Open-die forges that work single billets under a hammer need a machine to fetch each hot billet from the furnace, carry it across the shop, and hold and turn it between blows. They need a wheeled forging manipulator with a tong gripper and a driver on board.

The buyer is a forge-line integrator, who places each machine between one customer's furnace and hammer. Those shops have a plain floor without rails or pits, and power comes from an overhead trailing cable. Scale, radiant heat and shock are constant. The driver works by eye. If power fails or a hose bursts, the billet must stay gripped and raised.

The maker is a steel fabricator with a machine shop. Its longest lathe turns 2 m, and castings and heat treatment are bought in.

| Need | Target or limit |
|---|---|
| Volume | 6 a year |
| Payload | 2,500 kg: a 400 mm round, 2.53 m long, held by one end |
| Rounds gripped | 180 to 450 mm |
| Height of a level billet's axis | 700 to 1,350 mm |
| Tilt, from 1,000 mm height upward | 12° nose down to 25° up |
| Turning the billet | endless, 15 rpm, up to 100 mm off centre |
| Reach of jaws ahead of the chassis, level | at least 1,900 mm |
| Give under a blow | at least 40 mm each way |
| Travel speed | at least 50 m/min |
| Swept radius when turning empty | at most 3.8 m |
| Length, width, height in any pose | 6.3 x 2.6 x 3.6 m |
| Mass, empty | at most 14,500 kg |
| Forward stability, rated billet | at least 1.5 |
| Supply | 400 V three-phase, 30 kW motor |
| Duty | 12 billets an hour, 20 turns each, 2,000 h a year, 10 years |

# The design

**What an end-held billet does to the machine**

The billet weighs 24.5 kN and its centre lies 1,120 mm ahead of the jaw pins, so the tongs feel 24.5 x 1.12 = 27.4 kN m. The reach puts the jaw pins 2,447 mm ahead of the tilt pivot. The billet therefore loads the pivot with 24.5 x 3.567 = 87 kN m. Over ten years there are 240,000 lifts and 4.8 million turns, and each turn reverses the bending in whatever rotates.

**Choosing the layout**

| Question | Taken | Alternative, and why it loses |
|---|---|---|
| Raising the peel | Fixed mast, carriage on rollers, two chains | Parallel links: 1 m links swing ±19° for 650 mm of lift, move the billet 54 mm fore and aft, and need eight aligned pivots |
| Steering | One rear wheel, ±80° | Rear axle at 45°: the rear corner sweeps 4.7 m |
| Closing the tongs | Cylinder at the cold tail, drawbar through the shaft | Cylinder in the tong head: a 250 bore does not fit between cheeks 122 apart, and it would sit in the heat |
| Joining a 2.3 m shaft on a 2 m lathe | Weld beside the rear bearings | Weld at mid-span: about 66 MPa, reversed 4.8 million times |

**Mast and lift**

The carriage rollers stand 1,330 apart in height. The billet acts 3,545 ahead of the chains, so the low front pair and the rear pair each carry 24.5 x 3.545 / 1.33 = 65 kN. The two 100 x 250 x 12.5 uprights see 87 kN m / (2 x 472 cm³) = 92 MPa from the billet.

The chains run over sheaves on the rams, so 450 of stroke gives 900 of lift. Two 100-bore rams at 140 bar give 110 kN at the carriage, against an estimated 55 kN. Each 340 kN chain then has a factor of 12.

**Tilt: least leverage at nose up**

One cylinder hangs from the carriage's top shaft and pulls the nose up. At 28° up its arm has shrunk to 304 mm. The billet alone asks 87.4 x cos 28° / 0.304 = 254 kN, and peel and tongs bring that to an estimated 281. A 180 bore with a 70 rod gives 21,600 mm² x 14 MPa = 302 kN. The margin is only 7%.

Low down, the gear case would strike the foot beam. Two proximity switches stop the tilt at 10° up below 300 of lift.

**Letting the peel yield**

The square peel slides on strips in bronze liners. Two columns of disc springs allow 50 each way before solid stops, and give 2 x 217 x 113 = 49 kN there. As fitted they give 27 to 30 kN, against an estimated 26 kN of liner friction, so the return to centre has little in hand.

**Shaft, bearings and head joint**

The bearings stand 2.0 m apart. The billet alone puts 24.5 x 4.195 / 2.004 = 51 kN on the nose bearing, which is rated at 660 kN static, and 27 kN on the rear pair. The 168/100 shank sees 51 kN m / 407 cm³ = 125 MPa, reversed at each turn. Shank, journal and flange are therefore one tempered forging, 1,950 long. At the tail weld the billet causes about 10 MPa.

Four M30 bolts at 400 kN keep the head's face shut up to 4 x 400 x 0.0445 = 71 kN m, against 54 from billet and tongs.

A 500 cm³ motor through 4:1 gives a rated 3.8 kN m. A billet 100 off centre asks 2.45. At 20 rpm the motor takes 40 l/min.

**Holding the billet**

The 250 bore less the 90 drawbar, at 210 bar, pulls 897 kN. With the jaws shut, each toggle link carries 448.6 / 0.551 = 814 kN, and each jaw presses with 814 x 147 / 617 = 194 kN. That bends the lever at its hub to about 310 MPa across the section, with an estimated local peak of 480, so the levers are hardened and tempered and have no welds. The holding valve, intensifier and accumulator turn with the cylinder, so no hose or union holds the billet.

**Wheels and oil**

Two wheel drives of 2,500 N m on 560 tyres pull 2 x 2.5 / 0.28 = 18 kN. At 33 rpm they use 83 l/min of the piston pump's 93. Both pumps at full pressure deliver 21.6 + 6.1 = 27.7 kW, which with losses can briefly overload the 30 kW motor.

**How six a year shapes the pieces**

| Pieces | Material | Process and what it asks |
|---|---|---|
| Chassis, carriage and cradle plates | S355 | Profile cut and welded; pivot bores finished after welding |
| Uprights, cross member, foot beam, peel tube | S355 | Sawn hollow section |
| Housing fronts, ballast, tank, cabinet, desk | S235 | Cut and folded sheet, cut plate |
| Shaft journal; shaft tail | 42CrMo4; S355 | Forged round, deep-drilled; hollow bar; seats ground after welding |
| Tong head | 42CrMo4 | Cast in a full mould, so no weld carries the billet's moment |
| Grip cylinder barrel | 42CrMo4 | Sand cast round a core, turned all over |
| Levers, draw head | 42CrMo4 | Flame cut, edges and faces milled |
| Jaws | Cast steel | Sand cast, with draft from a parting behind the vee |
| Gears | 42CrMo4 | Hobbed |
| Liners, guides, pivot bushes | Phosphor bronze | Sawn or turned |
| Lever, toggle and jaw bushes | 16MnCr5 | Case-hardened, ground |

Wheel drives, slewing ring, lift and steering cylinders, chains, bearings, motor, pumps, valves and switchgear are bought. The welded shaft (2,312 long) and the drawbar (2,805) outreach the 2 m lathe: who grinds the one and threads the other must be settled before release.

**Hoses that follow 900 of lift**

Six DN 12 hoses hang in free loops between the valve stand and the carriage. Their least bend is 90. Steel pipes cross the carriage. The motor and union hoses are clamped over the trunnions, so tilting hardly changes their span.

**Assembly and service**

Weld and paint the chassis and mast, then fit wheels and ballast. Build the carriage with cradle and tilt cylinder on the bench. Stand the lift cylinders, lower the carriage over the mast, bolt on the top beam, and fit sheaves and chains. The peel goes in from the front, then the shaft; rear bearings, gears and motor follow from behind. Bolt on the tong head before links and levers block the socket. Tank, power unit and the desk's fittings come last. The main pivots have grease nipples. The hose clamps must come off before a buffer is lifted out.

**Check against the brief**

| Target | Verdict |
|---|---|
| 6 a year | Met: beyond patterns for the castings, no piece needs a die or mould of its own |
| 2,500 kg, end-held | Missed at a friction of 0.3, and to be tested: with one jaw above the other, the grip holds an estimated 32 kN m at a friction of 0.4 but 24 at 0.3, against 27.4; below that the jaws swivel on to their stops and the billet's far end drops. A larger grip cylinder must raise the pull by more than 27.4 / 24 = 1.14, and how much more the friction test must show; levers, links and drawbar have to be recalculated for it, and the rotary union's torque arm must move outward to clear the barrel's oil fitting |
| Rounds 180 to 450 | Met: 150 in the shut vees; jaws open to 530 |
| Height 700 to 1,350 | Met: 608 to 1,508 |
| Tilt | Empty, met: 16° down, 28° up; 10° up below 300 of lift. With the rated billet, 25° up is met by calculation (302 kN against an estimated 262), but 12° down from 1,000 height is missed: the billet's far end touches the floor at about 9.5°. It clears at 12° from (3.567 + 1.267) x sin 12° + 0.2 x cos 12° = 1.20 m upward: is that enough for the buyer? |
| Turning | Met by calculation: 20 rpm, 3.8 kN m |
| Reach | Met: about 2,030 with the jaws open and the peel pushed back |
| Give | Met: 50 each way; re-centring to be tested, and the springs fitted shorter if the peel sticks |
| Travel | Met by calculation: 59 m/min |
| Swept radius | Met by geometry: 3.44 m. At full lock the inner front wheel runs backward against its motor; this and steering at a standstill are to be tested |
| Size | Met: about 5.7 x 2.33 x 3.2 m |
| Mass | 13,000 kg estimated; to be weighed |
| Stability 1.5 | To be tested: 129 kN m is needed about the front axle; ballast gives 79, the chassis must give the rest and balance peel and tongs, which is to be summed from the weights before any rated lift |
| Supply | Motor as asked, but the overload above stays open: work out its current and length, or cut the piston pump's flow |
| Duty | Not shown: fatigue of the journal under its shrunk rings (4.8 million turns) and of the lever hubs (240,000 grips) must be worked out; wear to be tested |
| Scale, heat, shock | Open: heat at nose seal, hoses and seat, and the blow's load on the mast, have to be calculated; a screen for the driver isn't in the model yet |
| Holding without power | Met: holding valves on lift, tilt and grip, burst valves at the lift and tilt cylinders, spring brakes on the wheels |

Other trade-offs: a slow push on the billet rolls the machine back against its brakes before the buffers work. The brakes' hold must be compared with buffers plus liner friction, and the buyer asked how slowly his hammer pushes; stronger brakes may be needed. Below half lift the hose loops lean on one another, so their covers need inspection. A hose worn through could spray oil on hot steel, so each loop wears a textile burst sleeve that can be pushed back for this inspection. The model draws the sleeves no thicker than their hoses; whether the sleeved loops still hang freely is to be tried; if they chafe, a spreader must part them. Thick billets cannot be pushed in as far as the tong nose.

The model that follows still has the 250 bore grip cylinder. I hold back its release until that is changed, a screen for the driver is added, the work too long for the lathe is placed, the sums left open are done and the buyer has accepted the tilt as it stands.

design.py (build123d, millimetres) builds the pieces and their assembly, and ends with product, the parts list, where each made piece names the folder of its shop programs. Its other words: bodies: what moves as one, the first standing still; joins: how the copies of a body hold; joints: a tree, each at 0 in the pose drawn; stops: copies that meet at the end of a range; loops: pins that close a linkage; couples: gears, screws, belts and cables; rolls: how it runs on the floor; springs: their two ends; cables: drawn only; order: each copy with the way it comes from, and how far; show: about six seconds of the product at work; along: threaded on before the wire is fixed; window: a spring in windows of both bodies; carries: the load of its use; yearly: how many are made in a year; spec: the ratings, loads, sizes and flows of such a product; drives: what moves each axis; tools: tool points with their payload; tolerances: datums, sizes and fits that matter, by piece. Part 1 of 8:

FILE: design.py
"""Wheeled forging manipulator, 2.5 t: mast lift on two chains, tilting peel, turning tongs."""
from functools import cache
from math import acos, atan2, cos, degrees, hypot, pi, radians, sin, sqrt, tan

from build123d import *


# ---------------------------------------------------------------- fits and standard parts
RUN, TIGHT, GROUND_TIGHT, SEAT_TIGHT = 0.08, 0.09, 0.06, 0.03  # off a pin that runs; on what is pressed in: turned, ground, a rolling bearing
CLOSE_IN, END_PLAY = 0.1, 2  # on a bush's bore, which closes as it is pressed in; on a pin's length through a welded fork
EDGE_BREAK, CORNER_BREAK = 0.5, 3  # on the cut edges and the corners that a hand meets
LEAD_IN, LEAD_ANGLE = 4, 18  # the taper over which a seal is pushed
LEAD_DROP = 2 * LEAD_IN * tan(radians(LEAD_ANGLE))
CHROME = 0.04  # on a piston rod's diameter; its bush is bored so much larger
PITCH = {3: 0.5, 5: 0.8, 6: 1, 8: 1.25, 10: 1.5, 12: 1.75, 16: 2, 20: 2.5, 24: 3, 30: 3.5}
CLEAR = {3: 3.4, 5: 5.5, 6: 6.6, 8: 9, 10: 11, 12: 13.5, 16: 17.5, 20: 22, 24: 26, 30: 33}
HEX = {6: (10, 4), 8: (13, 5.3), 10: (16, 6.4), 12: (18, 7.5), 16: (24, 10), 20: (30, 12.5), 24: (36, 15), 30: (46, 18.7)}  # ISO 4017: flats, head
CAP = {3: 5.5, 5: 8.5, 6: 10, 8: 13, 10: 16, 12: 18, 16: 24, 20: 30}  # ISO 4762: head
SUNK_D, SUNK_DEEP = 26.9, 2.2  # ISO 10642 M12: head, and how far it lies under the face
NUT = {5: (8, 4.7), 6: (10, 5.2), 36: (55, 31)}  # ISO 4032: flats, height
CLIP = {30: (28.6, 1.5, 5), 50: (47, 2, 6.9), 60: (57, 2, 7.4), 70: (67, 2.5, 8.1), 90: (86.5, 3, 8.8)}  # DIN 471: groove, thickness, lug
CLIP_END = 6  # shaft beyond a circlip
PIN_D, BUSH_D, LONG_BUSH, SHORT_BUSH = 70, 80, 80, 48  # the pivots of mast and carriage share one pin size
PORT_D, PORT_PITCH = 21, 1.814  # G1/2
PLUG_D, PLUG_PITCH = 33, 2  # M33 x 2
LOCK_D, LOCK_L = 10, 25  # set screws on the pins
NIPPLE_D, NIPPLE_PITCH, NIPPLE_DEPTH, GREASE_D = 10, 1, 8, 5  # DIN 71412, M10 x 1

# ---------------------------------------------------------------- chassis
LEFT_OUT, LEFT_IN, RIGHT_IN, RIGHT_OUT = -1280, -645, 410, 990
DECK_Z, BELLY_Z, CREASE_Z = 630, 90, 300
CHIN, BROW = 8, 4  # lean of a housing's front below and above its crease
SKIN_T, SKIN_R = 10, 15
WINDOW_W, WINDOW_H, WINDOW_IN, WINDOW_Z = 72, 106, 114, 505
INNER_T, OUTER_T, RIB_T = 50, 25, 20
HOUSING_Y, REAR_Y, TAIL_Y = 760, 2280, 3170
RIB_Y = (HOUSING_Y, 1520, REAR_Y)
TAIL_T, REAR_DECK_T, FLOOR_T = 30, 50, 40
WALL_Z = DECK_Z - SKIN_T
REAR_Z = WALL_Z + REAR_DECK_T
GAP_W, GAP_X = RIGHT_IN - LEFT_IN, (RIGHT_IN + LEFT_IN) / 2
FULL_W, FULL_X = RIGHT_OUT - LEFT_OUT, (RIGHT_OUT + LEFT_OUT) / 2
SKID_W, SKID_Z = 80, 15
BEAM_Z, BEAM_H, BEAM_T = 55, 150, 12.5
BEAM_TOP = BEAM_Z + BEAM_H
TOE_Y, TOE_W, TOE_H = 65, 60, 100
CROSS_Y = TOE_Y + TOE_W
BALLAST_T, BALLAST_SLABS, BALLAST_BOLTS = 90, 3, [(x, z) for x in (-900, 0, 900) for z in (200, 510)]
SURROUND_Y, SURROUND_TOP, SURROUND_END, SURROUND_W, SURROUND_T, SURROUND_R = (130, 560), 560, 400, 20, 8, 90  # rim over each wheel drive
POST_AT, GUARD_W, GUARD_TOP, GUARD_T, GUARD_LUG, GUARD_BOLTS = (-625, 3325), 80, 1050, 20, (50, 15), [(-20, 22), (20, 22)]  # guard post beside the pump

# ---------------------------------------------------------------- wheels and steering
AXLE_Y, TYRE_D, TYRE_W, BAND_D, TYRE_OFF = 420, 560, 356, 406, 35
MOTOR_NECK_D, MOTOR_NECK, DRIVE_PCD, DRIVE_BOLTS = 200, 95, 250, 8
HUB_FACE, HUB_D, HUB_FLANGE, WHEEL_PCD, WHEEL_BOLTS, DISC_T = 200, 260, 365, 320, 10, 25  # a socket of 58 passes between hub and rim
STEER_Y, STEER_LOCK, REAR_TYRE_D, REAR_TYRE_W, REAR_BAND_D = 2850, 80, 500, 300, 380
FORK_IN, FORK_T, FORK_L, FORK_TOP_T = 165, 30, 300, 40
RING_D, RING_OD, RING_H, RING_RACE, RING_PCD, RING_BOLTS = 210, 380, 40, 298, (240, 350), 12
RING_SEAT, RING_SEAT_DEEP = RING_OD + 0.1, 10  # the register in the deck takes the ram's thrust
RING_Z = WALL_Z + RING_SEAT_DEEP - RING_H
POST_FLANGE, POST_D, POST_TOP = 20, 205, 700
FORK_Z = RING_Z - POST_FLANGE - FORK_TOP_T
CRANK_R, CRANK_T, CRANK_HUB, CRANK_END, CRANK_PCD, CRANK_BOLTS = 240, 40, 110, 66, 152, 8
POST_DOWEL, POST_DOWEL_L, POST_DOWEL_DEEP = 20, 45, 26  # at each end of the post dowels take the 23 kN m of a blocked wheel; all stand in blind holes
STUD_SEAT, STUD_D, STUD_COLLAR, STEER_EYE_W, STOP_D = 60, 50, 22, 45, 50
STUD_FLANGE, STUD_FLANGE_T, STUD_PCD, STUD_BOLTS, STEER_NECK = 130, 14, 104, 6, 75
STEER_SHUT, STEER_STROKE = 783, 483
STEER_ANCHOR = (909, STEER_Y + 42)
STEER_EYE_Z = POST_TOP + CRANK_T + STUD_COLLAR + 0.5 + STEER_EYE_W / 2
STEER_RUN = (GAP_X - STEER_ANCHOR[0], STEER_Y + CRANK_R - STEER_ANCHOR[1])
WHEEL_BEARING = (70, 125, 26.25, 24, 21)  # 30214: bore, outside, width, cone, cup
WHEEL_SEAL = (95, 125, 12)
AXLE_NUT, AXLE_THREAD_L, ARCH_R = (65, 85, 14), 20, 295  # shaft nut M65 x 2: thread, outside, height

# ---------------------------------------------------------------- mast and lift
MAST_X, MAST_Y, MAST_W, MAST_L, MAST_TOP = 305, 820, 100, 250, 2820
MAST_IN, MAST_MID = MAST_X - MAST_W / 2, MAST_Y + MAST_L / 2
TRACK_X, TRACK_W, TRACK_T, TRACK_Z = 310, 70, 20, (260, 2800)
KEEPER_Y, KEEPER_W, KEEPER_T, KEEPER_TOP = 845, 40, 20, 2700
TOP_H, TOP_T, TOP_R, TOP_END_T, TOP_BOLTS, TOP_BOLT_Z = 95, 8, 10, 15, (-48, 48), 2765
MAST_CAP_T, FINIAL_H, FINIAL_T, LAMP_Z = 10, 110, 40, 2912
BRACE_D, BRACE_Z, GUSSET_T = 168, 295, 20
LIFT = 900
CHAIN_X, CHAIN_Y, LINK = 290, 240, 44.45  # duplex roller chain ANSI 140-2
FRONT_LINKS, WRAP_LINKS, REAR_LINKS = 21, 8, 14
CHAIN_ROW, CHAIN_INNER, CHAIN_PLATE, CHAIN_H, CHAIN_ROLLER, CHAIN_PIN, CHAIN_W = 24.45, 36.5, 5.6, 42, 25.4, 12.7, 103
SHEAVE_R = LINK / 2 / sin(pi / 2 / WRAP_LINKS)
SHEAVE_Y, SHEAVE_Z, SHEAVE_W = CHAIN_Y + SHEAVE_R, 1455, 110
ANCHOR_L, ANCHOR_W, ANCHOR_JAW, ANCHOR_PIN, LUG_T, LUG_R = 90, 98, 80, 30, 40, 40
FRONT_ANCHOR = (CHAIN_Y, SHEAVE_Z - FRONT_LINKS * LINK - ANCHOR_L)
REAR_ANCHOR = (SHEAVE_Y + SHEAVE_R, SHEAVE_Z - REAR_LINKS * LINK - ANCHOR_L)
YOKE_Z, YOKE_BASE_T, YOKE_T, YOKE_R, YOKE_IN = 1280, 40, 20, 65, 56
GUARD_D, GUARD_LEAN = 20, 22.5  # keeps a slack chain on its sheave
RAM_FOOT, RAM_FOOT_T, RAM_BOLTS, RAM_TOP, RAM_D, RAM_BORE, RAM_ROD = 140, 25, 104, 1265, 115, 100, 70
RAM_Z = BELLY_Z + FLOOR_T

# ---------------------------------------------------------------- carriage
CHEEK_IN, CHEEK_T, CHEEK_Z, CHEEK_BACK, BOSS_R = 185, 45, 235, 950, 95
CHEEK_OUT = CHEEK_IN + CHEEK_T
ROLLER_D, ROLLER_FLANGE_D, ROLLER_RIM, AXLE_SEAT, WASHER_T = 180, 204, 14, 60, 8
AXLE_BOSS_D, AXLE_BOSS_T, AXLE_DOWEL, AXLE_DOWEL_AT = 120, 25, 10, 15
GUIDE_GAP = 3  # for the welded mast: beside the tracks, and behind the rollers and ahead of the shoes that take only a rebound
ROLLER_END = TRACK_X + TRACK_W / 2 + GUIDE_GAP + ROLLER_RIM
LOW_ROLLER = (MAST_Y - TRACK_T - ROLLER_D / 2, 400)
HEAD = (LOW_ROLLER[0] - GUIDE_GAP, 1730)  # cross shaft
BACK_ROLLER = (MAST_Y + MAST_L + TRACK_T + ROLLER_D / 2, HEAD[1])
PIVOT = (490, 608)  # tilt trunnions
TRUNNION_FLANGE, TRUNNION_T, TRUNNION_PCD = 130, 15, 100
SHOE_W, SHOE_H, SHOE_T, SHOE_Z, SHOE_PITCH = 60, 120, 24, (330, 1660), 60  # shimmed or dressed to suit the mast
SHOE_Y = KEEPER_Y + KEEPER_W + GUIDE_GAP + SHOE_W / 2
PAD_Y, PAD_H = (520, 620), 90
BAR_Y, BAR_Z, BAR_H, BAR_T, BAR_X = 625, 1915, 60, 20, (-245, 395)
PIPE_D, PIPE_T, PIPE_R, SOCKET, COUPLING_W, COUPLING_H = 16, 2, 32, 20, 34, 60
UNION_NUT, UNION_THREAD, UNION_PITCH, UNION_STUD, FERRULE_L, COUPLING_OFF = 30, 24, 1.5, 14, 35, 24  # ISO 8434-1, 16 S; the axis stands off the bar for the spanner
PIPE_Y, PIPE_END_X, PIPE_Z = BAR_Y - COUPLING_OFF, BAR_X[1] + BAR_T + COUPLING_OFF, 1975
BULKHEAD_Y, BULKHEAD_L = 655, 300
# each pipe: x of its riser, height of its run, y and z of its far end
PIPES = [(-200, 2140, 730, 2035), (-150, 2105, 680, 2035), (12, 2160, 530, 2035), (116, 2130, 580, 2035), (166, 2100, 630, 2035), (-51, 2055, 780, 1975)]
THROTTLE_AT, THROTTLE_L = 92, 110  # along the last pipe's run
CHECK_VALVE, COUNTERBALANCE = (62, 86, 0, 36), (76, 95, 38, 95)  # width, height, lean, stem
HOSE_UNION, SWIVEL_UNION = (27, 60, 22, 185), (38, 100, 27, 215)  # flats, length, lean, stem
# interlock of tilt and lift: two M18 x 1 proximity switches in the right cheek
SWITCH_D, SWITCH_L, TILT_SWITCH, LIFT_SWITCH, SWITCH_OUT = 18, 85, (720, 761), (985, 1520), 8
LEAD_CLIP_L, LEAD_CLIP_W, LEAD_CLIP_H, LEAD_CLIP_REACH = 27, 14, 14, 13  # reach: from the screw to the lead
RAIL_CLIP_Y, BULKHEAD_CLIP_Z = 775, 1940  # the clips at the ends of the switch lead's loop
CAM_W, CAM_T, FREE_LIFT = 30, 12, 300  # from this lift on, the gear case clears the foot beam at any tilt

# ---------------------------------------------------------------- tilt: s runs forward along the peel from the trunnions, h upward
TILT = 11  # nose down as parked
EYE_S, EYE_H, EYE_R, EYE_W = 315, 380, 105, 110
EYE = (PIVOT[0] - EYE_S * cos(radians(TILT)) - EYE_H * sin(radians(TILT)), PIVOT[1] - EYE_S * sin(radians(TILT)) + EYE_H * cos(radians(TILT)))
TILT_L = hypot(HEAD[0] - EYE[0], HEAD[1] - EYE[1])
HEAD_TUBE_D, HEAD_TUBE_L = 160, 2 * (CHEEK_IN - END_PLAY)
BARREL_D, BORE_D, BARREL_PCD, BARREL_SCREWS = 220, 180, 200, 12
SADDLE_T, SADDLE_X, BASE_AT, BASE_T, BARREL_L = 40, 45, 95, 30, 447
GLAND_T, GLAND_SPIGOT, GLAND_BOSS, GLAND_BUSH_L, BASE_SPIGOT, ROD_D = 25, 31, 6, 22, 10, 70
PISTON_L, PISTON_AT, PISTON_HUB, PISTON_LANDS, PISTON_GROOVE = 66, 429, 90, (16, 56), (164, 12)  # the hubs keep the seal off the ports
STOP_FACE, STOP_RELIEF, OIL_SLOT = 140, (100, 1), (12, 3)  # the piston lands on the gland outside the bush's seat
ROD_THREAD, ROD_PITCH, THREAD_L, ROD_RELIEF, ROD_LAND, ROD_BEVEL = 48, 2, 48, (45, 4), 50, 28
PISTON_WRENCH_PCD = 124
O_RING, ROD_RING, ROD_RING_Z = (171.8, 5), (54.8, 3), 60  # groove, cord
EYE_NECK, EYE_FLAT = 80, 138  # from the eye's centre to the flat that the rod is welded to, and its width: the weld stays out of the gland
BARREL_AT = BASE_AT + BASE_T
TILT_PORTS = ((-45, 25), (180, BARREL_L - 42))  # angle and place along the barrel
TILT_STROKE = [BARREL_AT + BASE_SPIGOT - PISTON_AT, BARREL_AT + BARREL_L - GLAND_SPIGOT - PISTON_AT - PISTON_L]

# ---------------------------------------------------------------- cradle and buffers
PEEL_W, PEEL_T, STRIP_W, STRIP_T, STRIP_X = 240, 20, 75, 20, 63
LINER_T, LINER_W, LINER_L, LINER_PITCH, LINER_S, SLIDE_GAP = 15, 230, 160, 90, (410, -190), 0.5  # liners are shimmed or dressed to this gap
TOP_LINER_S, LINER_WAY, LINER_WAY_DEEP = (260, -390), 8, 3
CRADLE_IN = PEEL_W / 2 + SLIDE_GAP + LINER_T
CRADLE_H = CRADLE_IN + STRIP_T
CRADLE_T, CRADLE_FRONT, SOLE_BACK, SOLE_T = 45, 500, -280, 35
CRADLE_W, CRADLE_TOP = 2 * (CRADLE_IN + CRADLE_T), CRADLE_H + SOLE_T
ROOF_H, ROOF_T, ROOF_BACK = 215, 40, 180
STEP_H, LIP_T, LIP_L = 92, 22, 10  # below this height a wall's front is a thinner lip
LIP_TOP = STEP_H - 2  # a gap for the weld
EAR_IN, EAR_T, EAR_R = 57, 30, 85
RECOIL, BUFFER_X, BUFFER_H, BRACKET_T, BUFFER_TIE_T, BUFFER_TIE_X = 50, 75, 260, 40, 20, 145
# Each buffer is a column of disc springs DIN 2093 B 125 x 64 x 5 between two rings. The pair gives 30 kN as fitted and 49 kN at the end of the recoil:
# the peel yields to a blow, and slides back to the middle with the rated billet in its tongs
PACK_D, PACK_BORE, PACK_DISCS, PACK_L, PACK_FREE, PACK_S = 125, 64, 56, 453, 516, -450
BUFFER_GUIDE, BUFFER_SHANK, BUFFER_COLLAR, BUFFER_THREAD, BUFFER_PITCH, BUFFER_THREAD_L = 62, 80, 100, 36, 3, 86  # the nut starts on the free column
CUP_DEPTH, CUP_FLOOR = 35, 12
CRADLE_BACK, REAR_ROOF_FRONT = PACK_S - BRACKET_T, PACK_S + PACK_L + BRACKET_T
STOP_S = TOP_LINER_S[0] + LINER_L / 2
CLAMP_S, CLAMP_H, CLAMP_LEAN, CLAMP_EAR_R, CLAMP_EAR_FOOT = (-60, -390), 380, 35, 40, 70  # hose clamps on the buffer ties' ears, the front ones over the trunnions
MOTOR_CLAMP, UNION_CLAMP, CLAMP_W, CLAMP_COVER_T = (20, 36, 67, 37), (16, 29, 53, 26), 30, 3  # DIN 3015-3: hose, pitch, length, height

# ---------------------------------------------------------------- peel, shaft and gears
PEEL_FRONT, PEEL_BACK, END_T, BACK_T = 1255, -620, 30, 40
PEEL_BEVEL = PEEL_T - 2
STRIP_S, KEY_W, KEY_S, CLEAT_S = (-560, 1283), 46, (STOP_S + SOLE_T + RECOIL, 656, 1310), 1145
NOSE_D, NOSE_SPIGOT, NOSE_END = 236, 200, 1422
NOSE_S = PEEL_FRONT + END_T
# The nose bearing stands 2 m ahead of the rear pair. The rated billet puts 65 kN on it, a tenth of its static rating; it follows the shaft's sag, and slides in its seat as the shaft warms.
JOURNAL_D, NOSE_SEAT, NOSE_BEARING_W, NOSE_RACE, NOSE_FLOAT = 170, 230, 45, 216, 3  # spherical roller bearing 23934
NOSE_BOSS, NOSE_THROAT, JOURNAL_RING, JOURNAL_RING_L, ABUTMENT, LIP_W = 250, 176, 200, 37, 186, 15
SHAFT_HOLE, SHAFT_BORED = 100, 50  # the journal is deep-drilled from the rear, and bored at its flange
SHAFT_D, SHAFT_BORE, SHAFT_S, JOURNAL_S, FLARE_D, FLARE_R = 168, 94, -480, (1280, 1424), 176, 35
SHAFT_SOCKET, SHAFT_SPIGOT_L, WELD_BEVEL = 100.5, 30, 22
SHAFT_BEARING = (130, 180, 32, 32, 25)  # 32926
SEAT_OD, SEAT_L, SEAT_THROAT, CONE_SHOULDER = 198, 100, 166, 152
CASE_S, CASE_T, CASE_DEPTH, CASE_WALL, COVER_T = PEEL_BACK - BACK_T, 30, 120, 25, 20
CASE_R, CASE_MOTOR_R, CASE_BOLT, CASE_DOWELS, COVER_DOWEL = 240, 125, 92, ((104, 55), (-104, -55)), 8
MODULE, WHEEL_TEETH, PINION_TEETH, BACKLASH, GEAR_W, GEAR_BORE = 6, 68, 17, 0.5, 80, 125
GEAR_S, MOTOR_LEAN = -715, 25
CENTRES = MODULE * (WHEEL_TEETH + PINION_TEETH) / 2
MOTOR_AT = (-CENTRES * sin(radians(MOTOR_LEAN)), CENTRES * cos(radians(MOTOR_LEAN)))
MOTOR_SHAFT, MOTOR_SPIGOT, MOTOR_PCD = 40, 125, 160  # orbital motor, ISO 3019-2 flange
GEAR_KEY, PINION_KEY = (32, 18, 70, 11), (12, 8, 70, 5)  # DIN 6885: width, height, length, depth in the shaft
COVER_S = CASE_S - CASE_T - CASE_DEPTH
TAIL_THREAD, TAIL_END, HUB_OD, HUB_THREAD_L = 120, -842, 160, 48  # M120 x 2
GRIP_S, GRIP_HUB, GRIP_WALL, CAP_SPIGOT = GEAR_S - GEAR_W, 55, 115, 20
GRIP_D, GRIP_BORE, GRIP_PCD, GRIP_SCREWS, GRIP_O_RING = 290, 250, 270, 24, (241.8, 5)
BACK_UP_T = 1.5  # back-up ring behind the cap's O-ring
GRIP_PISTON_L, GRIP_PISTON_LAND, GRIP_PISTON_HUB, GRIP_GROOVE, WRENCH_D, WRENCH_DEEP, WRENCH_PCD = 138, 62, 140, (234, 12), 20, 24, 164
GRIP_STROKE = 70  # opens the jaws from 90 to 530
GRIP_L = GRIP_WALL + GRIP_STROKE + GRIP_PISTON_L + CAP_SPIGOT
GRIP_PISTON_S = GRIP_S - GRIP_L + CAP_SPIGOT
HOLD_W, HOLD_L, HOLD_PORT = 80, 110, 70  # the holding valve on the cap
BOOST_PORT, BOOST_D, BOOST_L = 45, 50, 115  # the intensifier on it
UNION_S, UNION_L = GRIP_S - GRIP_L - GLAND_T - HOLD_L, 130
STAY_X, STAY_W, STAY_FOOT, BENT_T, BENT_R = 215, 50, 46, 6, 8  # torque arm of the union

# ---------------------------------------------------------------- tongs
FLANGE_S, FLANGE_T, COLLAR_D, REGISTER_D, REGISTER_PLAY, FLANGE_PCD, FLANGE_R = 1435, 35, 330, 322, 0.6, 270, 8
HEAD_BOLT, HEAD_BOLT_L, HEAD_WASHER = 30, 70, (31, 50, 4)  # ISO 4017 class 10.9 on hardened washers ISO 7092, tightened crosswise to 2200 N m
MARK_W, MARK_H = 26, 10
NECK_S, NECK_W, CHEEK_EDGE, CAST_EDGE, NECK_R = FLANGE_S + 2 * FLANGE_T, 208, 7, 2, 8
NECK_BLOCK, NECK_L = 170, 60
TONG_GAP, TONG_T, TONG_END, SNOUT_W, SNOUT_T = 122, 40, 2028, 136, 30
LEVER_X, LEVER_S, LEVER_R, LEVER_T, LEVER_HUB_T, LEVER_STEP, STEP_R = 205, 1830, 80, 100, 120, 135, 10
LEVER_TAIL_T, TAIL_STEP_WAY, SHANK_STEP, TAIL_HOLLOW = 80, 142, -125, (-158, -62, -78)  # levers and draw head are this thick between the toggle plates
LEVER_PIN_D, LEVER_BUSH, JAW_PIN_D, JAW_BUSH, HOT_PLAY = 90, 100, 60, 70, 0.5
LEVER_LOCK_WAY, LEVER_LOCK_REACH = 140, 101  # the set screws enter the lugs at their rear corners, where these are least bent
JAW_PIN_AT = (-20, 617)
BILLET_N, BILLET_ARM = 24500, 1120  # the rated billet, 400 x 2534, and its centre ahead of the jaw pins: 27.4 kN m
# 900 kN of pull gives 190 kN a jaw when shut, 130 on a 400 billet and 120 at full opening; at a friction of 0.4 the jaws hold 32 kN m on that billet
TAIL_PIN_AT, TAIL_R, TOGGLE_L, TOGGLE_R, TOGGLE_T, TOGGLE_W, TOGGLE_PIN, TOGGLE_BUSH = (-40, -150), 58, 139, 48, 19, 119, 65, 73
DRAW_X, DRAW_R, DRAW_BACK, SHANK_W, DRAWBAR_D, GUIDE_BUSH = 49, 62, 184, 104, 90, 102
BAR_THREAD, BAR_PITCH, BAR_THREAD_L, BAR_STUD, BAR_SOCKET, BAR_LEAD_IN, BAR_LEAD_ANGLE, BAR_RING = 64, 4, 58, 116, 20, 3.5, 30, (94.8, 3)
TONGUE_W, TONGUE_L, GUIDE_L, GUIDE_T, GUIDE_PLAY = 60, 196, 130, 25, 0.5
GUIDE_S, GUIDE_PLATE_L, GUIDE_PLATE_T, GUIDE_PITCH = 1935, 60, 12, 32
TAIL_PIN = (LEVER_X + TAIL_PIN_AT[0], LEVER_S + TAIL_PIN_AT[1])
DRAW_S = round(TAIL_PIN[1] + sqrt(TOGGLE_L**2 - (TAIL_PIN[0] - DRAW_X) ** 2), 3)
DRAWBAR_S = (GRIP_PISTON_S + GRIP_PISTON_L - BAR_SOCKET - BAR_STUD, DRAW_S - DRAW_BACK + BAR_STUD)
JAW_FACE, JAW_FLOOR, JAW_HEEL, JAW_TOE, JAW_H, JAW_SLOT, JAW_VEE = -140, -72, -147, 158, 200, LEVER_T + 2, 36  # the cast slot is dressed to its lever
JAW_VEE_W, JAW_BITE, JAW_BACK, JAW_DRAFT = 90, 4, 50, 0.02
JAW_SWING, JAW_IN, JAW_OUT = 12, -19, 15  # as parked, and the two stops
JAW_PARTING = JAW_FACE + JAW_VEE + 8

# ---------------------------------------------------------------- tank, switch cabinet, valve stand
TANK_X, TANK_Z, TANK_BACK, TANK_T, TOP_PLATE, FRAME_T = (415, 990), (705, 1610), 560, 6, 12, 25
GASKET_T, GASKET_GAP = 2.5, 2  # as cut, and as squeezed
TANK_W, TANK_H, TANK_MID, TANK_MID_Z = TANK_X[1] - TANK_X[0], TANK_Z[1] - TANK_Z[0], sum(TANK_X) / 2, sum(TANK_Z) / 2
TANK_Y = TANK_T + GASKET_GAP + FRAME_T
COVER_INSET, COVER_COLUMNS, COVER_ROWS, FRAME_W = 18, 8, 11, 36
COVER_EYE, COVER_EYE_BORE, COVER_EYE_Z = 54, 34, 18  # lifting eye on the cover's top edge
GLASS_AT, BLANK_AT, HOOK_AT, HANDLES_AT = (0, -30), (-142, 100), (215, -160), ((160, 382), (154, 112))  # from the cover's middle
FILTER_AT, STOP_VALVE_AT, BREATHER_AT, SUCTION_AT = (715, 300), (505, 450), (930, 430), (500, 790)
DRAINS_AT, OUTLET_AT, FULL_GLASS_AT = ((800, 500), (860, 500)), (920, 746), (920, 1480)  # 230 l up to the rear glass
BAFFLE_X, BAFFLE_L, BAFFLE_H, DOWN_PIPE = 610, 420, 600, 820
FOOT_L, FOOT_W, FOOT_T, FOOT_PITCH = 500, 75, 8, 380
TANK_FEET = ((670, 105), (670, 520))
BOX_X, BOX_Y, BOX_T, BOX_PLATE = (590, 990), (780, 1280), 3, 8
BOX_MID = sum(BOX_Y) / 2
BOX_FEET = (690, 972)
# switchgear: width, height, depth, place on the back plate
ISOLATOR, BREAKER, CONTACTOR, OVERLOAD = (90, 110, 100, (-140, 300)), (72, 85, 75, (0, 300)), (75, 125, 130, (140, 300)), (75, 90, 120, (140, 100))
MONITOR, SUPPLY, TERMINALS = (45, 90, 100, (0, 100)), (85, 125, 125, (-140, -120)), (300, 50, 50, (0, -320))
CONTROL_BREAKER, FAN_BREAKER, DESK_BOX = (54, 85, 75, (-140, 100)), (54, 85, 75, (30, -120)), (150, 70, 60, (205, 118))
DC_BREAKERS, RELAYS = [(18, 85, 75, (x, -120)) for x in (-70, -34)], (60, 85, 75, (180, -120))
EARTH_AT, DECK_EARTH_AT = (-185, -375), (640, 1420)
STAND_X, STAND_Y, STAND_W, STAND_TOP, STAND_FOOT_T = (777, 962), (82, 1047), 45, 2290, 10
STAND_MID = sum(STAND_X) / 2
RAIL_Y, VALVE_PLATE_T, VALVE_Y, VALVE_PITCH, VALVES, VALVE_BOLTS = (30, 1110), 12, 110, 180, 6, (120, 116)
VALVE_Z = STAND_TOP + STAND_W + VALVE_PLATE_T
RELIEF_Z, RELIEF_PITCH = 1855, 90
ARM_D, ARM_R, ARM_RISE, ARM_TURN, ARM_END = 32, 64, 460, 135, 64
ARM_FOOT = (STAND_X[0] - STAND_W / 2 - ARM_D / 2, 900, 2230)  # behind all that rises with the carriage
ACCUMULATORS_AT, COOLER_AT = ((740, 1700), (760, 2010)), (720, 2450)  # the pump's and the lift's
BLOCKS_AT, BLOCK = ((660, 675), (815, 675)), (90, 110, 100)  # travel brake block and lift holding block
LIFT_HOSE_R, MOTOR_HOSE_R, UNION_HOSE_R, RETURN_HOSE_R, SWITCH_LEAD_R = 140, 130, 90, 150, 40  # bends as parked
FEED_AT, FEED_POST, FEED_TOP, FEED_T, FEED_REACH, FEED_GLAND = (940, 3130), 60, 1750, 10, 110, 50  # post for the trailing cable

# ---------------------------------------------------------------- power unit and driver's station
PUMP_MOTOR_AT, SHAFT_HEIGHT, MOTOR_FEET, PUMP_MOTOR_L, PUMP_PCD = (-866, 2250, 1262), 200, (318, 305), 670, 350  # IEC 200L B35
TABLE_X, TABLE_Y, TABLE_T, TABLE_LEG = (-1044, -696), (2386, 2804), 20, 80  # to the middles of the legs
MOTOR_FOOT_Y = 2620
PUMP_PORT_DEPTH, PUMP_CHECK_STUD, PUMP_CHECK_HEX, PUMP_CHECK_L, GAUGE_PORT = 20, 18, 41, 70, 55  # pressure port ISO 6149 M33 x 2 and its check valve
DESK_X, DESK_Y, DESK_TOP, DESK_LEAN, DESK_BAR, DESK_T = (-1258, -655), 32, 1450, 13, 40, 3
DESK_WALL, SOCKET_D = 3, 18
DESK_W, DESK_MID = DESK_X[1] - DESK_X[0], sum(DESK_X) / 2
DESK_L = (DESK_TOP - DECK_Z) / cos(radians(DESK_LEAN))
DESK_RAILS, HEAD_PANEL, PANEL_SCREWS = (62, 328, 592), (605, 835), (635, 785)  # up the slope
DESK_RIDGE, DESK_BACK, DESK_FALL, DESK_LIP, KNEE_Z = 330, 560, 29, 32, 1145
HORN_AT, SIGN_AT, SIGN = (-182, 18), (35, -38), (330, 125, 1.5)  # from the head panel's middle
PANEL_NOTCH_X, PANEL_NOTCH = -72, (40, 10)  # in its lower edge
LID_STRAP, LID_TAB, STRAP_H, STRAP_T = (-1150, 175, 27, 6), (-905, 76, 7, 14), 24, 2  # on the lid's lip: x, length, place and size of its plug weld
WHEEL_AT, STOP_AT, START_AT, GAUGE_AT = (185, 365), (200, 65), (200, 135), (90, 100)  # down and across the lid
SEAT_X, SEAT_Y, SEAT_BASE, SEAT_STAND, SEAT_BOLTS = -925, 1130, 950, (400, 520), (300, 340)
STEP_X, STEP_Y, STEP_Z, STEP = -915, 470, 800, (370, 150)
PEDALS_AT = [(SEAT_X + x, 540) for x in (-65, 65)]
CONSOLE_AT, CONSOLE, STICK_PITCH, CONSOLE_FOOT = (-585, 1040, 1130), (90, 320), 170, 480


# ================================================================ sketches and features
LOW, HIGH = (Align.CENTER, Align.CENTER, Align.MIN), (Align.CENTER, Align.CENTER, Align.MAX)


def turn(x, y, angle):
    """The point (x, y) turned about the origin."""
    return x * cos(radians(angle)) - y * sin(radians(angle)), x * sin(radians(angle)) + y * cos(radians(angle))


def circle(pcd, count, start=0):
    return [turn(pcd / 2, 0, start + 360 * k / count) for k in range(count)]


def grid(width, height, x=0, y=0):
    return [(x + i * width / 2, y + j * height / 2) for j in (-1, 1) for i in (-1, 1)]


def outline(*corners):
    """A sketch whose edge runs anticlockwise round circles (x, y, r): no r is a sharp corner, a negative r a hollow."""
    circles = [(Vector(c[0], c[1]), c[2] if len(c) > 2 else 0) for c in corners]
    runs = []
    for (a, ra), (b, rb) in zip(circles, circles[1:] + circles[:1]):
        out = (b - a).normalized().rotate(Axis.Z, -degrees(acos((ra - rb) / (b - a).length)))
        runs.append((a + out * ra, b + out * rb))
    with BuildSketch() as sketch:
        with BuildLine():
            for (start, end), (onward, _), (_, r) in zip(runs, runs[1:] + runs[:1], circles[1:] + circles[:1]):
                Line(start, end)
                if r:
                    TangentArc(end, onward, tangent=end - start)
        make_face()
    return sketch.sketch


def half_section(*corners):
    """A sketch to revolve about z, from corners (diameter, z) or (diameter, z, chamfer)."""
    points, flat = [], [Vector(c[0] / 2, c[1]) for c in corners]
    for k, corner in enumerate(corners):
        beside = (flat[k - 1], flat[(k + 1) % len(flat)])
        points += [flat[k] + (b - flat[k]).normalized() * corner[2] for b in beside] if len(corner) > 2 else [flat[k]]
    if sum(a.cross(b).Z for a, b in zip(points, points[1:] + points[:1])) < 0:
        points.reverse()
    with BuildSketch(Plane.XZ) as sketch:
        Polygon(*points, align=None)
    return sketch.sketch


def rectangle(width, height, radius=0):
    with BuildSketch() as sketch:
        RectangleRounded(width, height, radius) if radius else Rectangle(width, height)
    return sketch.sketch


def holes(d, *places):
    """Holes along z, right through the piece that is being built."""
    with Locations(*places or [(0, 0)]):
        Hole(d / 2)


def bores(d, depth, *places):
    """Flat-ended holes that go down z from each place."""
    with Locations(*places):
        Cylinder(d / 2, depth, align=HIGH, mode=Mode.SUBTRACT)


def drilled(d, depth, *places):
    """Blind holes that go down z from each place, and end in the drill's point."""
    with BuildPart(mode=Mode.PRIVATE) as cutter:
        revolve(half_section((0, 0), (d, 0), (d, -depth), (0, -depth - d / 2 / tan(radians(59)))), Axis.Z)
    with Locations(*places):
        add(cutter.part, mode=Mode.SUBTRACT)


def blind_threads(d, depth, *places, pitch=None):
    """Tapped holes that go down z from each place, with the tap drill's run-out and point."""
    pitch = pitch or PITCH[d]
    core, floor = d - pitch, -depth - 3 * pitch
    with BuildPart(mode=Mode.PRIVATE) as cutter:
        revolve(half_section((0, 0), (d, 0), (d, -depth), (core, -depth), (core, floor), (0, floor - core / 2 / tan(radians(59)))), Axis.Z)
    with Locations(*places):
        add(cutter.part, mode=Mode.SUBTRACT)


def grease_way(mouth, depth):
    """From a nipple's thread along a pin's axis to this depth, and out through its side."""
    core = NIPPLE_D - NIPPLE_PITCH
    with BuildPart(mode=Mode.PRIVATE) as cutter:
        revolve(half_section((0, 0), (NIPPLE_D, 0), (NIPPLE_D, -NIPPLE_DEPTH), (core, -NIPPLE_DEPTH), (core, -depth - 6), (0, -depth - 6 - core / 2 / tan(radians(59)))), Axis.Z)
        with Locations(facing((0, 0, -depth), (0, 1, 0))):
            Cylinder(GREASE_D / 2, PIN_D, align=LOW)
    with Locations(mouth):
        add(cutter.part, mode=Mode.SUBTRACT)


def greased(blank, *ways):
    with BuildPart() as pin:
        add(blank)
        for way in ways:
            grease_way(*way)
    return pin.part


def facing(origin, way, x=None):
    """A place whose z points along way."""
    return Location(Plane(origin, x_dir=x, z_dir=way))


def pin_lock(x, y, z, angle, reach, d=PIN_D):
    """Where a set screw that keeps a pin from turning enters the edge of its ear, and the wall that it goes through."""
    way = turn(1, 0, angle)
    return facing((x + reach * way[0], y + reach * way[1], z), (*way, 0)), reach - (d - RUN) / 2


def lock_hole(place, wall):
    bores(LOCK_D, wall + 10, place)


def slab(width, height, t, radius=0):
    with BuildPart() as part:
        extrude(rectangle(width, height, radius), t)
    return part.part


def cut_edges(face, over=CLEAR[24]):
    """The outline of a plate's face, and its openings over this diameter."""
    return [face.outer_wire(), *[w for w in face.inner_wires() if w.length > pi * over]]


def plate_edges(plate, *over):
    return [e for face in plate.faces().filter_by(Plane.XY).sort_by(SortBy.AREA)[-2:] for wire in cut_edges(face, *over) for e in wire.edges()]


def fold_edges(sheet):
    t = sheet.edges().filter_by(Axis.Z).sort_by_distance((0, 0, 0))[0].length
    through = [e for e in sheet.edges().filter_by(GeomType.LINE) if abs(e.length - t) < 0.01]
    cut = [f for f in sheet.faces() if any(e in through for e in f.edges())]
    return [e for f in cut for e in f.edges() if e not in through and not (e.is_closed and e.length < pi * CLEAR[24])]


def deburred(make, edges=plate_edges):
    """Breaks the cut edges of a piece on both its sides; its blank is the piece as cut."""
    def finished():
        with BuildPart() as piece:
            add(make())
            chamfer(edges(piece), EDGE_BREAK)
        return piece.part

    finished.blank = make
    return finished


def deburred_all(make):
    """Its small holes too, which lie open."""
    return deburred(make, lambda plate: plate_edges(plate, 0))


def deburred_fold(make):
    return deburred(make, fold_edges)


def box_section(width, height, wall):
    with BuildSketch() as sketch:
        RectangleRounded(width, height, 1.5 * wall)
        RectangleRounded(width - 2 * wall, height - 2 * wall, wall / 2, mode=Mode.SUBTRACT)
    return sketch.sketch


def box_tube(width, height, wall, length):
    with BuildPart() as part:
        extrude(box_section(width, height, wall), length)
    return part.part


def ring(inner, outer, length, edge=0):
    """A bush, spacer, tube or seal, with a lead-in on each edge if one is given."""
    corners = ((inner, 0), (outer, 0), (outer, length), (inner, length))
    with BuildPart() as part:
        revolve(half_section(*[(*c, edge) if edge else c for c in corners]), Axis.Z)
    return part.part


def leg_frames(legs, angles, t, r):
    """Where each flat leg of a bent sheet begins: x runs along it, z through it; a positive angle folds toward +z."""
    frames = [Location()]
    for length, angle in zip(legs, angles):
        axis = r + t if angle > 0 else -r
        frames.append(frames[-1] * Pos(length, 0, axis) * Rot(0, -angle, 0) * Pos(0, 0, -axis))
    return frames


def folded(legs, angles, t, r, width):
    with BuildPart() as sheet:
        for frame, length, angle in zip(leg_frames(legs, angles, t, r), legs, (*angles, 0)):
            with Locations(frame):
                Box(length, width, t, align=(Align.MIN,) * 3)
            if angle:
                with BuildSketch(Plane(frame * Location(Plane.YZ.offset(length)))):
                    Rectangle(width, t, align=(Align.MIN, Align.MIN))
                revolve(axis=Axis((length, 0, r + t if angle > 0 else -r), (0, -angle, 0)).located(frame), revolution_arc=abs(angle))
    return sheet.part


def channel_legs(width, height, t, r):
    """Legs, angles, thickness and radius of a U with these outside sizes."""
    return (height - r - t, width - 2 * (r + t), height - r - t), (90, 90), t, r


def bent_rod(d, wall, radius, *moves):
    """Rod or tube that starts up z and bends in the xz plane, toward +x; moves are lengths and angles in turn."""
    with BuildPart() as part:
        with BuildLine(Plane.XZ) as path:
            run = Line((0, 0), (0, moves[0]))
            for angle, length in zip(moves[1::2], moves[2::2]):
                bend = JernArc(run @ 1, run % 1, radius, -angle)
                run = Line(bend @ 1, bend @ 1 + (bend % 1) * length)
        with BuildSketch():
            Circle(d / 2)
            if wall:
                Circle(d / 2 - wall, mode=Mode.SUBTRACT)
        sweep(path=path.line)
    return part.part


def gear_outline(teeth):
    """Involute spur teeth of 20 degrees with the root fillets that the hob leaves, the first tooth on +x."""
    pitch, pressure, nose = MODULE * teeth / 2, radians(20), 0.3 * MODULE
    base, tip, root, depth = pitch * cos(pressure), pitch + MODULE, pitch - 1.25 * MODULE, 1.25 * MODULE - nose
    involute = lambda r: degrees(tan(acos(min(base / r, 1))) - acos(min(base / r, 1)))
    half = lambda r: degrees((pi * MODULE / 2 - BACKLASH) / 2 / pitch) + involute(pitch) - involute(r)
    land = pi * MODULE / 4 + BACKLASH / 2 - depth * tan(pressure) - nose / cos(pressure)
    rolled = [(depth * tan(a), depth * tan(a) + nose * sin(a), pitch - depth - nose * cos(a)) for a in map(radians, (0, 20, 40, 52, 62, 68))]
    foot = [(hypot(x, y), 180 / teeth - degrees(atan2(x, y) + (land - roll) / pitch)) for roll, x, y in rolled]
    flank = [foot[-1]] + [(r, half(r)) for r in (foot[-1][0] + (tip - foot[-1][0]) * (k / 5) ** 1.2 for k in range(1, 6))]
    with BuildSketch() as sketch:
        with BuildLine():
            for at in (360 * k / teeth for k in range(teeth)):
                for side in (-1, 1):
                    for curve in (foot, flank):
                        Spline(*[turn(r, 0, at + side * angle) for r, angle in curve])
                CenterArc((0, 0), tip, at - half(tip), 2 * half(tip))
                CenterArc((0, 0), root, at + foot[0][1], 360 / teeth - 2 * foot[0][1])
        make_face()
    return sketch.sketch

def pin_end(d, grip):
    """The far end of a headed pin, looking away from its head."""
    return facing((0, 0, -grip - CLIP[d][1] - 0.15 - CLIP_END), (0, 0, -1))


def headed_pin(d, grip, head_d, head_h):
    """A pin that hangs from its head at z = 0, with a DIN 471 groove where it leaves a stack of this grip."""
    groove, t, _ = CLIP[d]
    top, bottom, shank = -grip, -grip - t - 0.15, d - RUN
    with BuildPart() as pin:
        revolve(half_section((0, head_h), (head_d, head_h, 2), (head_d, 0, 0.5), (shank, 0), (shank, top), (groove, top), (groove, bottom), (shank, bottom),
                             (shank, bottom - CLIP_END, 2), (0, bottom - CLIP_END)), Axis.Z)
    return pin.part


# ================================================================ standard parts
@cache
def hex_bolt(d, length):
    flats, head = HEX[d]
    with BuildPart() as bolt:
        with BuildSketch():
            RegularPolygon(flats / 2, 6, major_radius=False)
        extrude(amount=head)
        revolve(half_section((0, 0), (d, 0), (d, -length, 0.6), (0, -length)), Axis.Z)
    return bolt.part


@cache
def cap_screw(d, length):
    with BuildPart() as screw:
        revolve(half_section((0, d), (CAP[d], d, d / 10), (CAP[d], 0), (d, 0), (d, -length, 0.4), (0, -length)), Axis.Z)
        with BuildSketch(Plane.XY.offset(d)):
            RegularPolygon(0.42 * d, 6, major_radius=False)
        extrude(amount=-0.55 * d, mode=Mode.SUBTRACT)
    return screw.part


@cache
def sunk_screw(length):
    with BuildPart() as screw:
        revolve(half_section((0, 0), (SUNK_D, 0), (12, 6 - SUNK_D / 2), (12, -length, 0.6), (0, -length)), Axis.Z)
        with BuildSketch():
            RegularPolygon(4, 6, major_radius=False)
        extrude(amount=-4.3, mode=Mode.SUBTRACT)
    return screw.part


@cache
def hex_nut(d):
    with BuildPart() as nut:
        with BuildSketch():
            RegularPolygon(NUT[d][0] / 2, 6, major_radius=False)
        extrude(amount=NUT[d][1])
        holes(d)
    return nut.part


def make_axle_nut():
    thread, outside, height = AXLE_NUT
    with BuildPart() as nut:
        revolve(half_section((thread, 0), (outside, 0, 1), (outside, height, 2), (thread, height)), Axis.Z)
        with PolarLocations(outside / 2, 4):
            Box(6, 7, 2 * height, mode=Mode.SUBTRACT)
    return nut.part


def proximity_switch(nut_at):
    """Its face on z = 0; its lock nut bears on the cheek that it goes through."""
    with BuildPart() as switch:
        Cylinder(SWITCH_D / 2, SWITCH_L, align=LOW)
        with BuildSketch(Plane.XY.offset(nut_at)):
            RegularPolygon(12, 6, major_radius=False)
        extrude(amount=4)
    return switch.part


def plain_rod(d, length, edge):
    with BuildPart() as rod:
        Cylinder(d / 2, length, align=LOW)
        if edge:
            chamfer(rod.edges().filter_by(GeomType.CIRCLE), edge)
    return rod.part


@cache
def circlip(d):
    groove, t, lug = CLIP[d]
    with BuildPart() as clip:
        with BuildSketch():
            with Locations((0, 0.16 * lug)):
                Circle(groove / 2 + 0.65 * lug)
            with Locations((0, -groove / 2)):
                Rectangle(2.9 * lug, 2 * lug)
            Circle(groove / 2, mode=Mode.SUBTRACT)
            Rectangle(lug, d, align=(Align.CENTER, Align.MAX), mode=Mode.SUBTRACT)
        extrude(amount=t)
        holes(0.4 * lug, (-lug, -groove / 2 - lug / 2), (lug, -groove / 2 - lug / 2))
    return clip.part


def bearing_cup(bore, outside, width, cone, cup):
    """Outer ring of a taper roller bearing, its back on z = 0."""
    throat = outside - 0.38 * (outside - bore)
    with BuildPart() as part:
        revolve(half_section((throat, 0), (outside, 0, 1.5), (outside, cup), (throat + 0.55 * cup, cup)), Axis.Z)
    return part.part


def bearing_cone(bore, outside, width, cone, cup):
    """Inner ring with its rollers, its back on z = width."""
    throat, rib = outside - 0.38 * (outside - bore) - 0.06, bore + 0.3 * (outside - bore)
    with BuildPart() as part:
        revolve(half_section((bore, width - cone, 1), (rib, width - cone), (rib, 4), (throat + 0.55 * 4, 4), (throat + 0.55 * cup, cup), (rib + 8, cup + 2), (rib + 8, width), (bore, width, 1.5)), Axis.Z)
    return part.part


def parallel_key(width, height, length, _):
    with BuildPart() as key:
        with BuildSketch():
            SlotOverall(length, width)
        extrude(amount=height)
    return key.part


def o_ring(middle, cord):
    with BuildPart() as seal:
        Torus(middle / 2, cord / 2)
    return seal.part


@cache
def make_grease_nipple():
    with BuildPart() as nipple:
        with BuildSketch():
            RegularPolygon(5.5, 6, major_radius=False)
        extrude(amount=3)
        revolve(half_section((0, -5.5), (NIPPLE_D, -5.5, 0.6), (NIPPLE_D, 0), (6, 0), (6, 3), (4.9, 4.4), (4.9, 5.8), (6.5, 6.8), (6.5, 7.9), (3.2, 10.5), (0, 10.5)), Axis.Z)
    return nipple.part


def make_cable_lug():
    with BuildPart() as lug:
        extrude(outline((0, 0, 9), (14, -4), (14, 4)), 2)
        with Locations(facing((12, 0, 4.5), (1, 0, 0))):
            Cylinder(4.2, 20, align=LOW)
        holes(8.4)
    return lug.part


def make_lead_clip():
    """The lead runs along y, beside the screw; both halves are one."""
    with BuildPart() as clip:
        extrude(rectangle(LEAD_CLIP_L, LEAD_CLIP_W, 2).moved(Pos(LEAD_CLIP_REACH / 2, 0)), LEAD_CLIP_H)
        holes(CLEAR[5])
        bores(SWITCH_LEAD[0], LEAD_CLIP_W, facing((LEAD_CLIP_REACH, LEAD_CLIP_W / 2, LEAD_CLIP_H / 2), (0, 1, 0)))
    return clip.part


def twin_clamp(d, pitch, length, height):
    """Two hoses run along x, one on each side of the bolt; both halves and the cover plate are one."""
    with BuildPart() as clamp:
        extrude(rectangle(CLAMP_W, length, 3), height + CLAMP_COVER_T)
        holes(CLEAR[8])
        bores(d, CLAMP_W, *[facing((CLAMP_W / 2, y, height / 2), (1, 0, 0)) for y in (-pitch / 2, pitch / 2)])
    return clamp.part


def make_toothed_washer():
    with BuildPart() as washer:
        with BuildSketch():
            Circle(7.5)
            Circle(4.2, mode=Mode.SUBTRACT)
            with PolarLocations(7.5, 12):
                Rectangle(3, 1.2, mode=Mode.SUBTRACT)
        extrude(amount=0.8)
    return washer.part


def lip_seal(inner, outer, width, inward=True):
    """A hydraulic seal with its lip as moulded, before rod or bore squeezes it."""
    back, run = (outer, inner) if inward else (inner, outer)
    lip = run + 0.15 * (run - back)
    with BuildPart() as seal:
        revolve(half_section((back, 0), (run, 0), (lip, 0.3 * width), (lip, 0.7 * width), (run, width), (back, width)), Axis.Z)
    return seal.part


def set_screw(d, length):
    with BuildPart() as screw:
        revolve(half_section((0, 0), (d, 0), (d, -length, 0.6), (0, -length)), Axis.Z)
        with BuildSketch():
            RegularPolygon(d / 4, 6, major_radius=False)
        extrude(amount=-5, mode=Mode.SUBTRACT)
    return screw.part


def make_hose_fitting():
    with BuildPart() as fitting:
        with BuildSketch():
            RegularPolygon(13.5, 6, major_radius=False)
        extrude(amount=14)
        revolve(half_section((0, 30), (22, 30), (22, 14), (PORT_D, 14), (PORT_D, -12), (0, -12)), Axis.Z)
        holes(12)
    return fitting.part


def make_banjo_fitting():
    with BuildPart() as fitting:
        add(make_hose_fitting())
        with Locations((0, 0, 28)):
            Cylinder(7, 2, align=LOW)
        bores(8, 11, facing((0, 11, 22), (0, 1, 0)))
    return fitting.part


# ================================================================ chassis
def housing_legs():
    crease, brow = (SKIN_R + SKIN_T) * tan(radians(CHIN + BROW) / 2), (SKIN_R + SKIN_T) * tan(radians(90 - BROW) / 2)
    rise = DECK_Z - CREASE_Z
    legs = ((CREASE_Z - BELLY_Z) / cos(radians(CHIN)) - crease, rise / cos(radians(BROW)) - crease - brow, HOUSING_Y - rise * tan(radians(BROW)) - brow)
    return legs, (CHIN + BROW, 90 - BROW), SKIN_T, SKIN_R


def housing_front(width, window, d, bolts):
    """Front and top of a wheel housing; bolts of diameter d are at (across, y) on its top."""
    legs = housing_legs()
    _, face, top = leg_frames(*legs)
    with BuildPart() as front:
        add(folded(*legs, width))
        with BuildSketch(Plane(face)):
            with Locations((WINDOW_Z - CREASE_Z, window)):
                RectangleRounded(WINDOW_H, WINDOW_W, 6)
        extrude(amount=SKIN_T, mode=Mode.SUBTRACT)
        bores(d, SKIN_T, *[top * Pos(y - HOUSING_Y + legs[0][2], across, SKIN_T) for across, y in bolts])
    return front.part


TANK_BOLTS = [(x + k * FOOT_PITCH / 2, y - 45) for x, y in TANK_FEET for k in (-1, 1)]
BOX_BOLTS = [(x - 45, BOX_MID + k * FOOT_PITCH / 2) for x in BOX_FEET for k in (-1, 1)]
ACCUMULATOR_BOLTS = circle(220, 4, 45)
COOLER_BOLTS = grid(380, 200)
BLOCK_HOLES, PEDAL_HOLES = [(k * (BLOCK[0] / 2 + 15), 0) for k in (-1, 1)], [(-22, 56), (22, 56)]
BLOCK_BOLTS, PEDAL_BOLTS = [[(x + dx, y + dy) for x, y in places for dx, dy in pattern] for places, pattern in ((BLOCKS_AT, BLOCK_HOLES), (PEDALS_AT, PEDAL_HOLES))]


@deburred_fold
def make_left_housing_front():
    return housing_front(LEFT_IN - LEFT_OUT, LEFT_IN - LEFT_OUT - WINDOW_IN, 6, [(x - LEFT_OUT, y) for x, y in PEDAL_BOLTS])


@deburred_fold
def make_right_housing_front():
    return housing_front(RIGHT_OUT - RIGHT_IN, WINDOW_IN, 10, [(x - RIGHT_IN, y) for x, y in TANK_BOLTS + BLOCK_BOLTS])


def wall_outline():
    back = SKIN_T + 0.5
    brow = back + (WALL_Z - 20 - CREASE_Z) * tan(radians(BROW))
    return outline((back + (CREASE_Z - BELLY_Z) * tan(radians(CHIN)), BELLY_Z), (TAIL_Y, BELLY_Z), (TAIL_Y, WALL_Z), (brow + 20, WALL_Z), (brow, WALL_Z - 20), (back + 0.5, CREASE_Z))


@deburred
def make_inner_wall():
    with BuildPart() as wall:
        extrude(wall_outline(), INNER_T)
        with Locations((AXLE_Y, TYRE_D / 2)):
            holes(MOTOR_NECK_D + 2)
            holes(CLEAR[20], *circle(DRIVE_PCD, DRIVE_BOLTS, 22.5))
        holes(110, (STEER_Y, REAR_TYRE_D / 2))  # the rear axle draws out through it
    return wall.part


@deburred
def make_outer_wall():
    with BuildPart() as wall:
        extrude(wall_outline(), OUTER_T)
        with BuildSketch():  # wheel and motor come off sideways through the arch
            with Locations((AXLE_Y, TYRE_D / 2)):
                Circle(ARCH_R)
                Rectangle(2 * ARCH_R, TYRE_D / 2, align=(Align.CENTER, Align.MAX))
        extrude(amount=OUTER_T, mode=Mode.SUBTRACT)
        fillet(wall.edges().filter_by(Axis.Z).group_by(Axis.Y)[0], CORNER_BREAK)
    return wall.part


@deburred
def make_left_rib():
    return slab(LEFT_IN - LEFT_OUT - INNER_T - OUTER_T, WALL_Z - BELLY_Z, RIB_T)


@deburred
def make_right_rib():
    return slab(RIGHT_OUT - RIGHT_IN - INNER_T - OUTER_T, WALL_Z - BELLY_Z, RIB_T)


@deburred
def make_left_deck():
    return slab(LEFT_IN - LEFT_OUT, REAR_Y - HOUSING_Y, SKIN_T)


@deburred
def make_right_deck():
    with BuildPart() as deck:
        extrude(outline((RIGHT_IN, HOUSING_Y), (RIGHT_OUT, HOUSING_Y), (RIGHT_OUT, REAR_Y), (RIGHT_IN, REAR_Y)), SKIN_T)
        holes(10, *BOX_BOLTS)
        holes(8, DECK_EARTH_AT)
        with Locations(*ACCUMULATORS_AT):
            holes(10, *ACCUMULATOR_BOLTS)
    return deck.part


def make_skid():
    with BuildPart() as skid:
        extrude(outline((30, BELLY_Z), (48, SKID_Z + 18, 18), (190, SKID_Z + 18, 18), (270, BELLY_Z)), SKID_W)
    return skid.part


def make_toe_bar():
    return slab(TOE_W, TOE_H, GAP_W)


def make_cross_member():
    return box_tube(BEAM_H, BEAM_H, BEAM_T, GAP_W)


@deburred
def make_foot_beam():
    return box_tube(MAST_L, BEAM_H, BEAM_T, GAP_W)


RAM_HOLES = [p for side in (-1, 1) for p in grid(RAM_BOLTS, RAM_BOLTS, side * CHAIN_X, SHEAVE_Y)]


@deburred_all
def make_floor_plate():
    with BuildPart() as floor:
        extrude(outline((LEFT_IN, CROSS_Y + BEAM_H), (RIGHT_IN, CROSS_Y + BEAM_H), (RIGHT_IN, MAST_Y), (LEFT_IN, MAST_Y)), FLOOR_T)
        holes(16, *RAM_HOLES)
        holes(200, (0, 560))  # scale falls through
    return floor.part


@deburred
def make_bulkhead():
    return slab(GAP_W, WALL_Z - BELLY_Z, TAIL_T)


@deburred
def make_tail_plate():
    with BuildPart() as tail:
        extrude(outline((-FULL_W / 2, BELLY_Z), (FULL_W / 2, BELLY_Z), (FULL_W / 2, WALL_Z), (-FULL_W / 2, WALL_Z)), TAIL_T)
        holes(24, *BALLAST_BOLTS)
    return tail.part


DECK_DRAINS = grid(800, 500, GAP_X, STEER_Y)  # they also bolt the deck to the mill's table
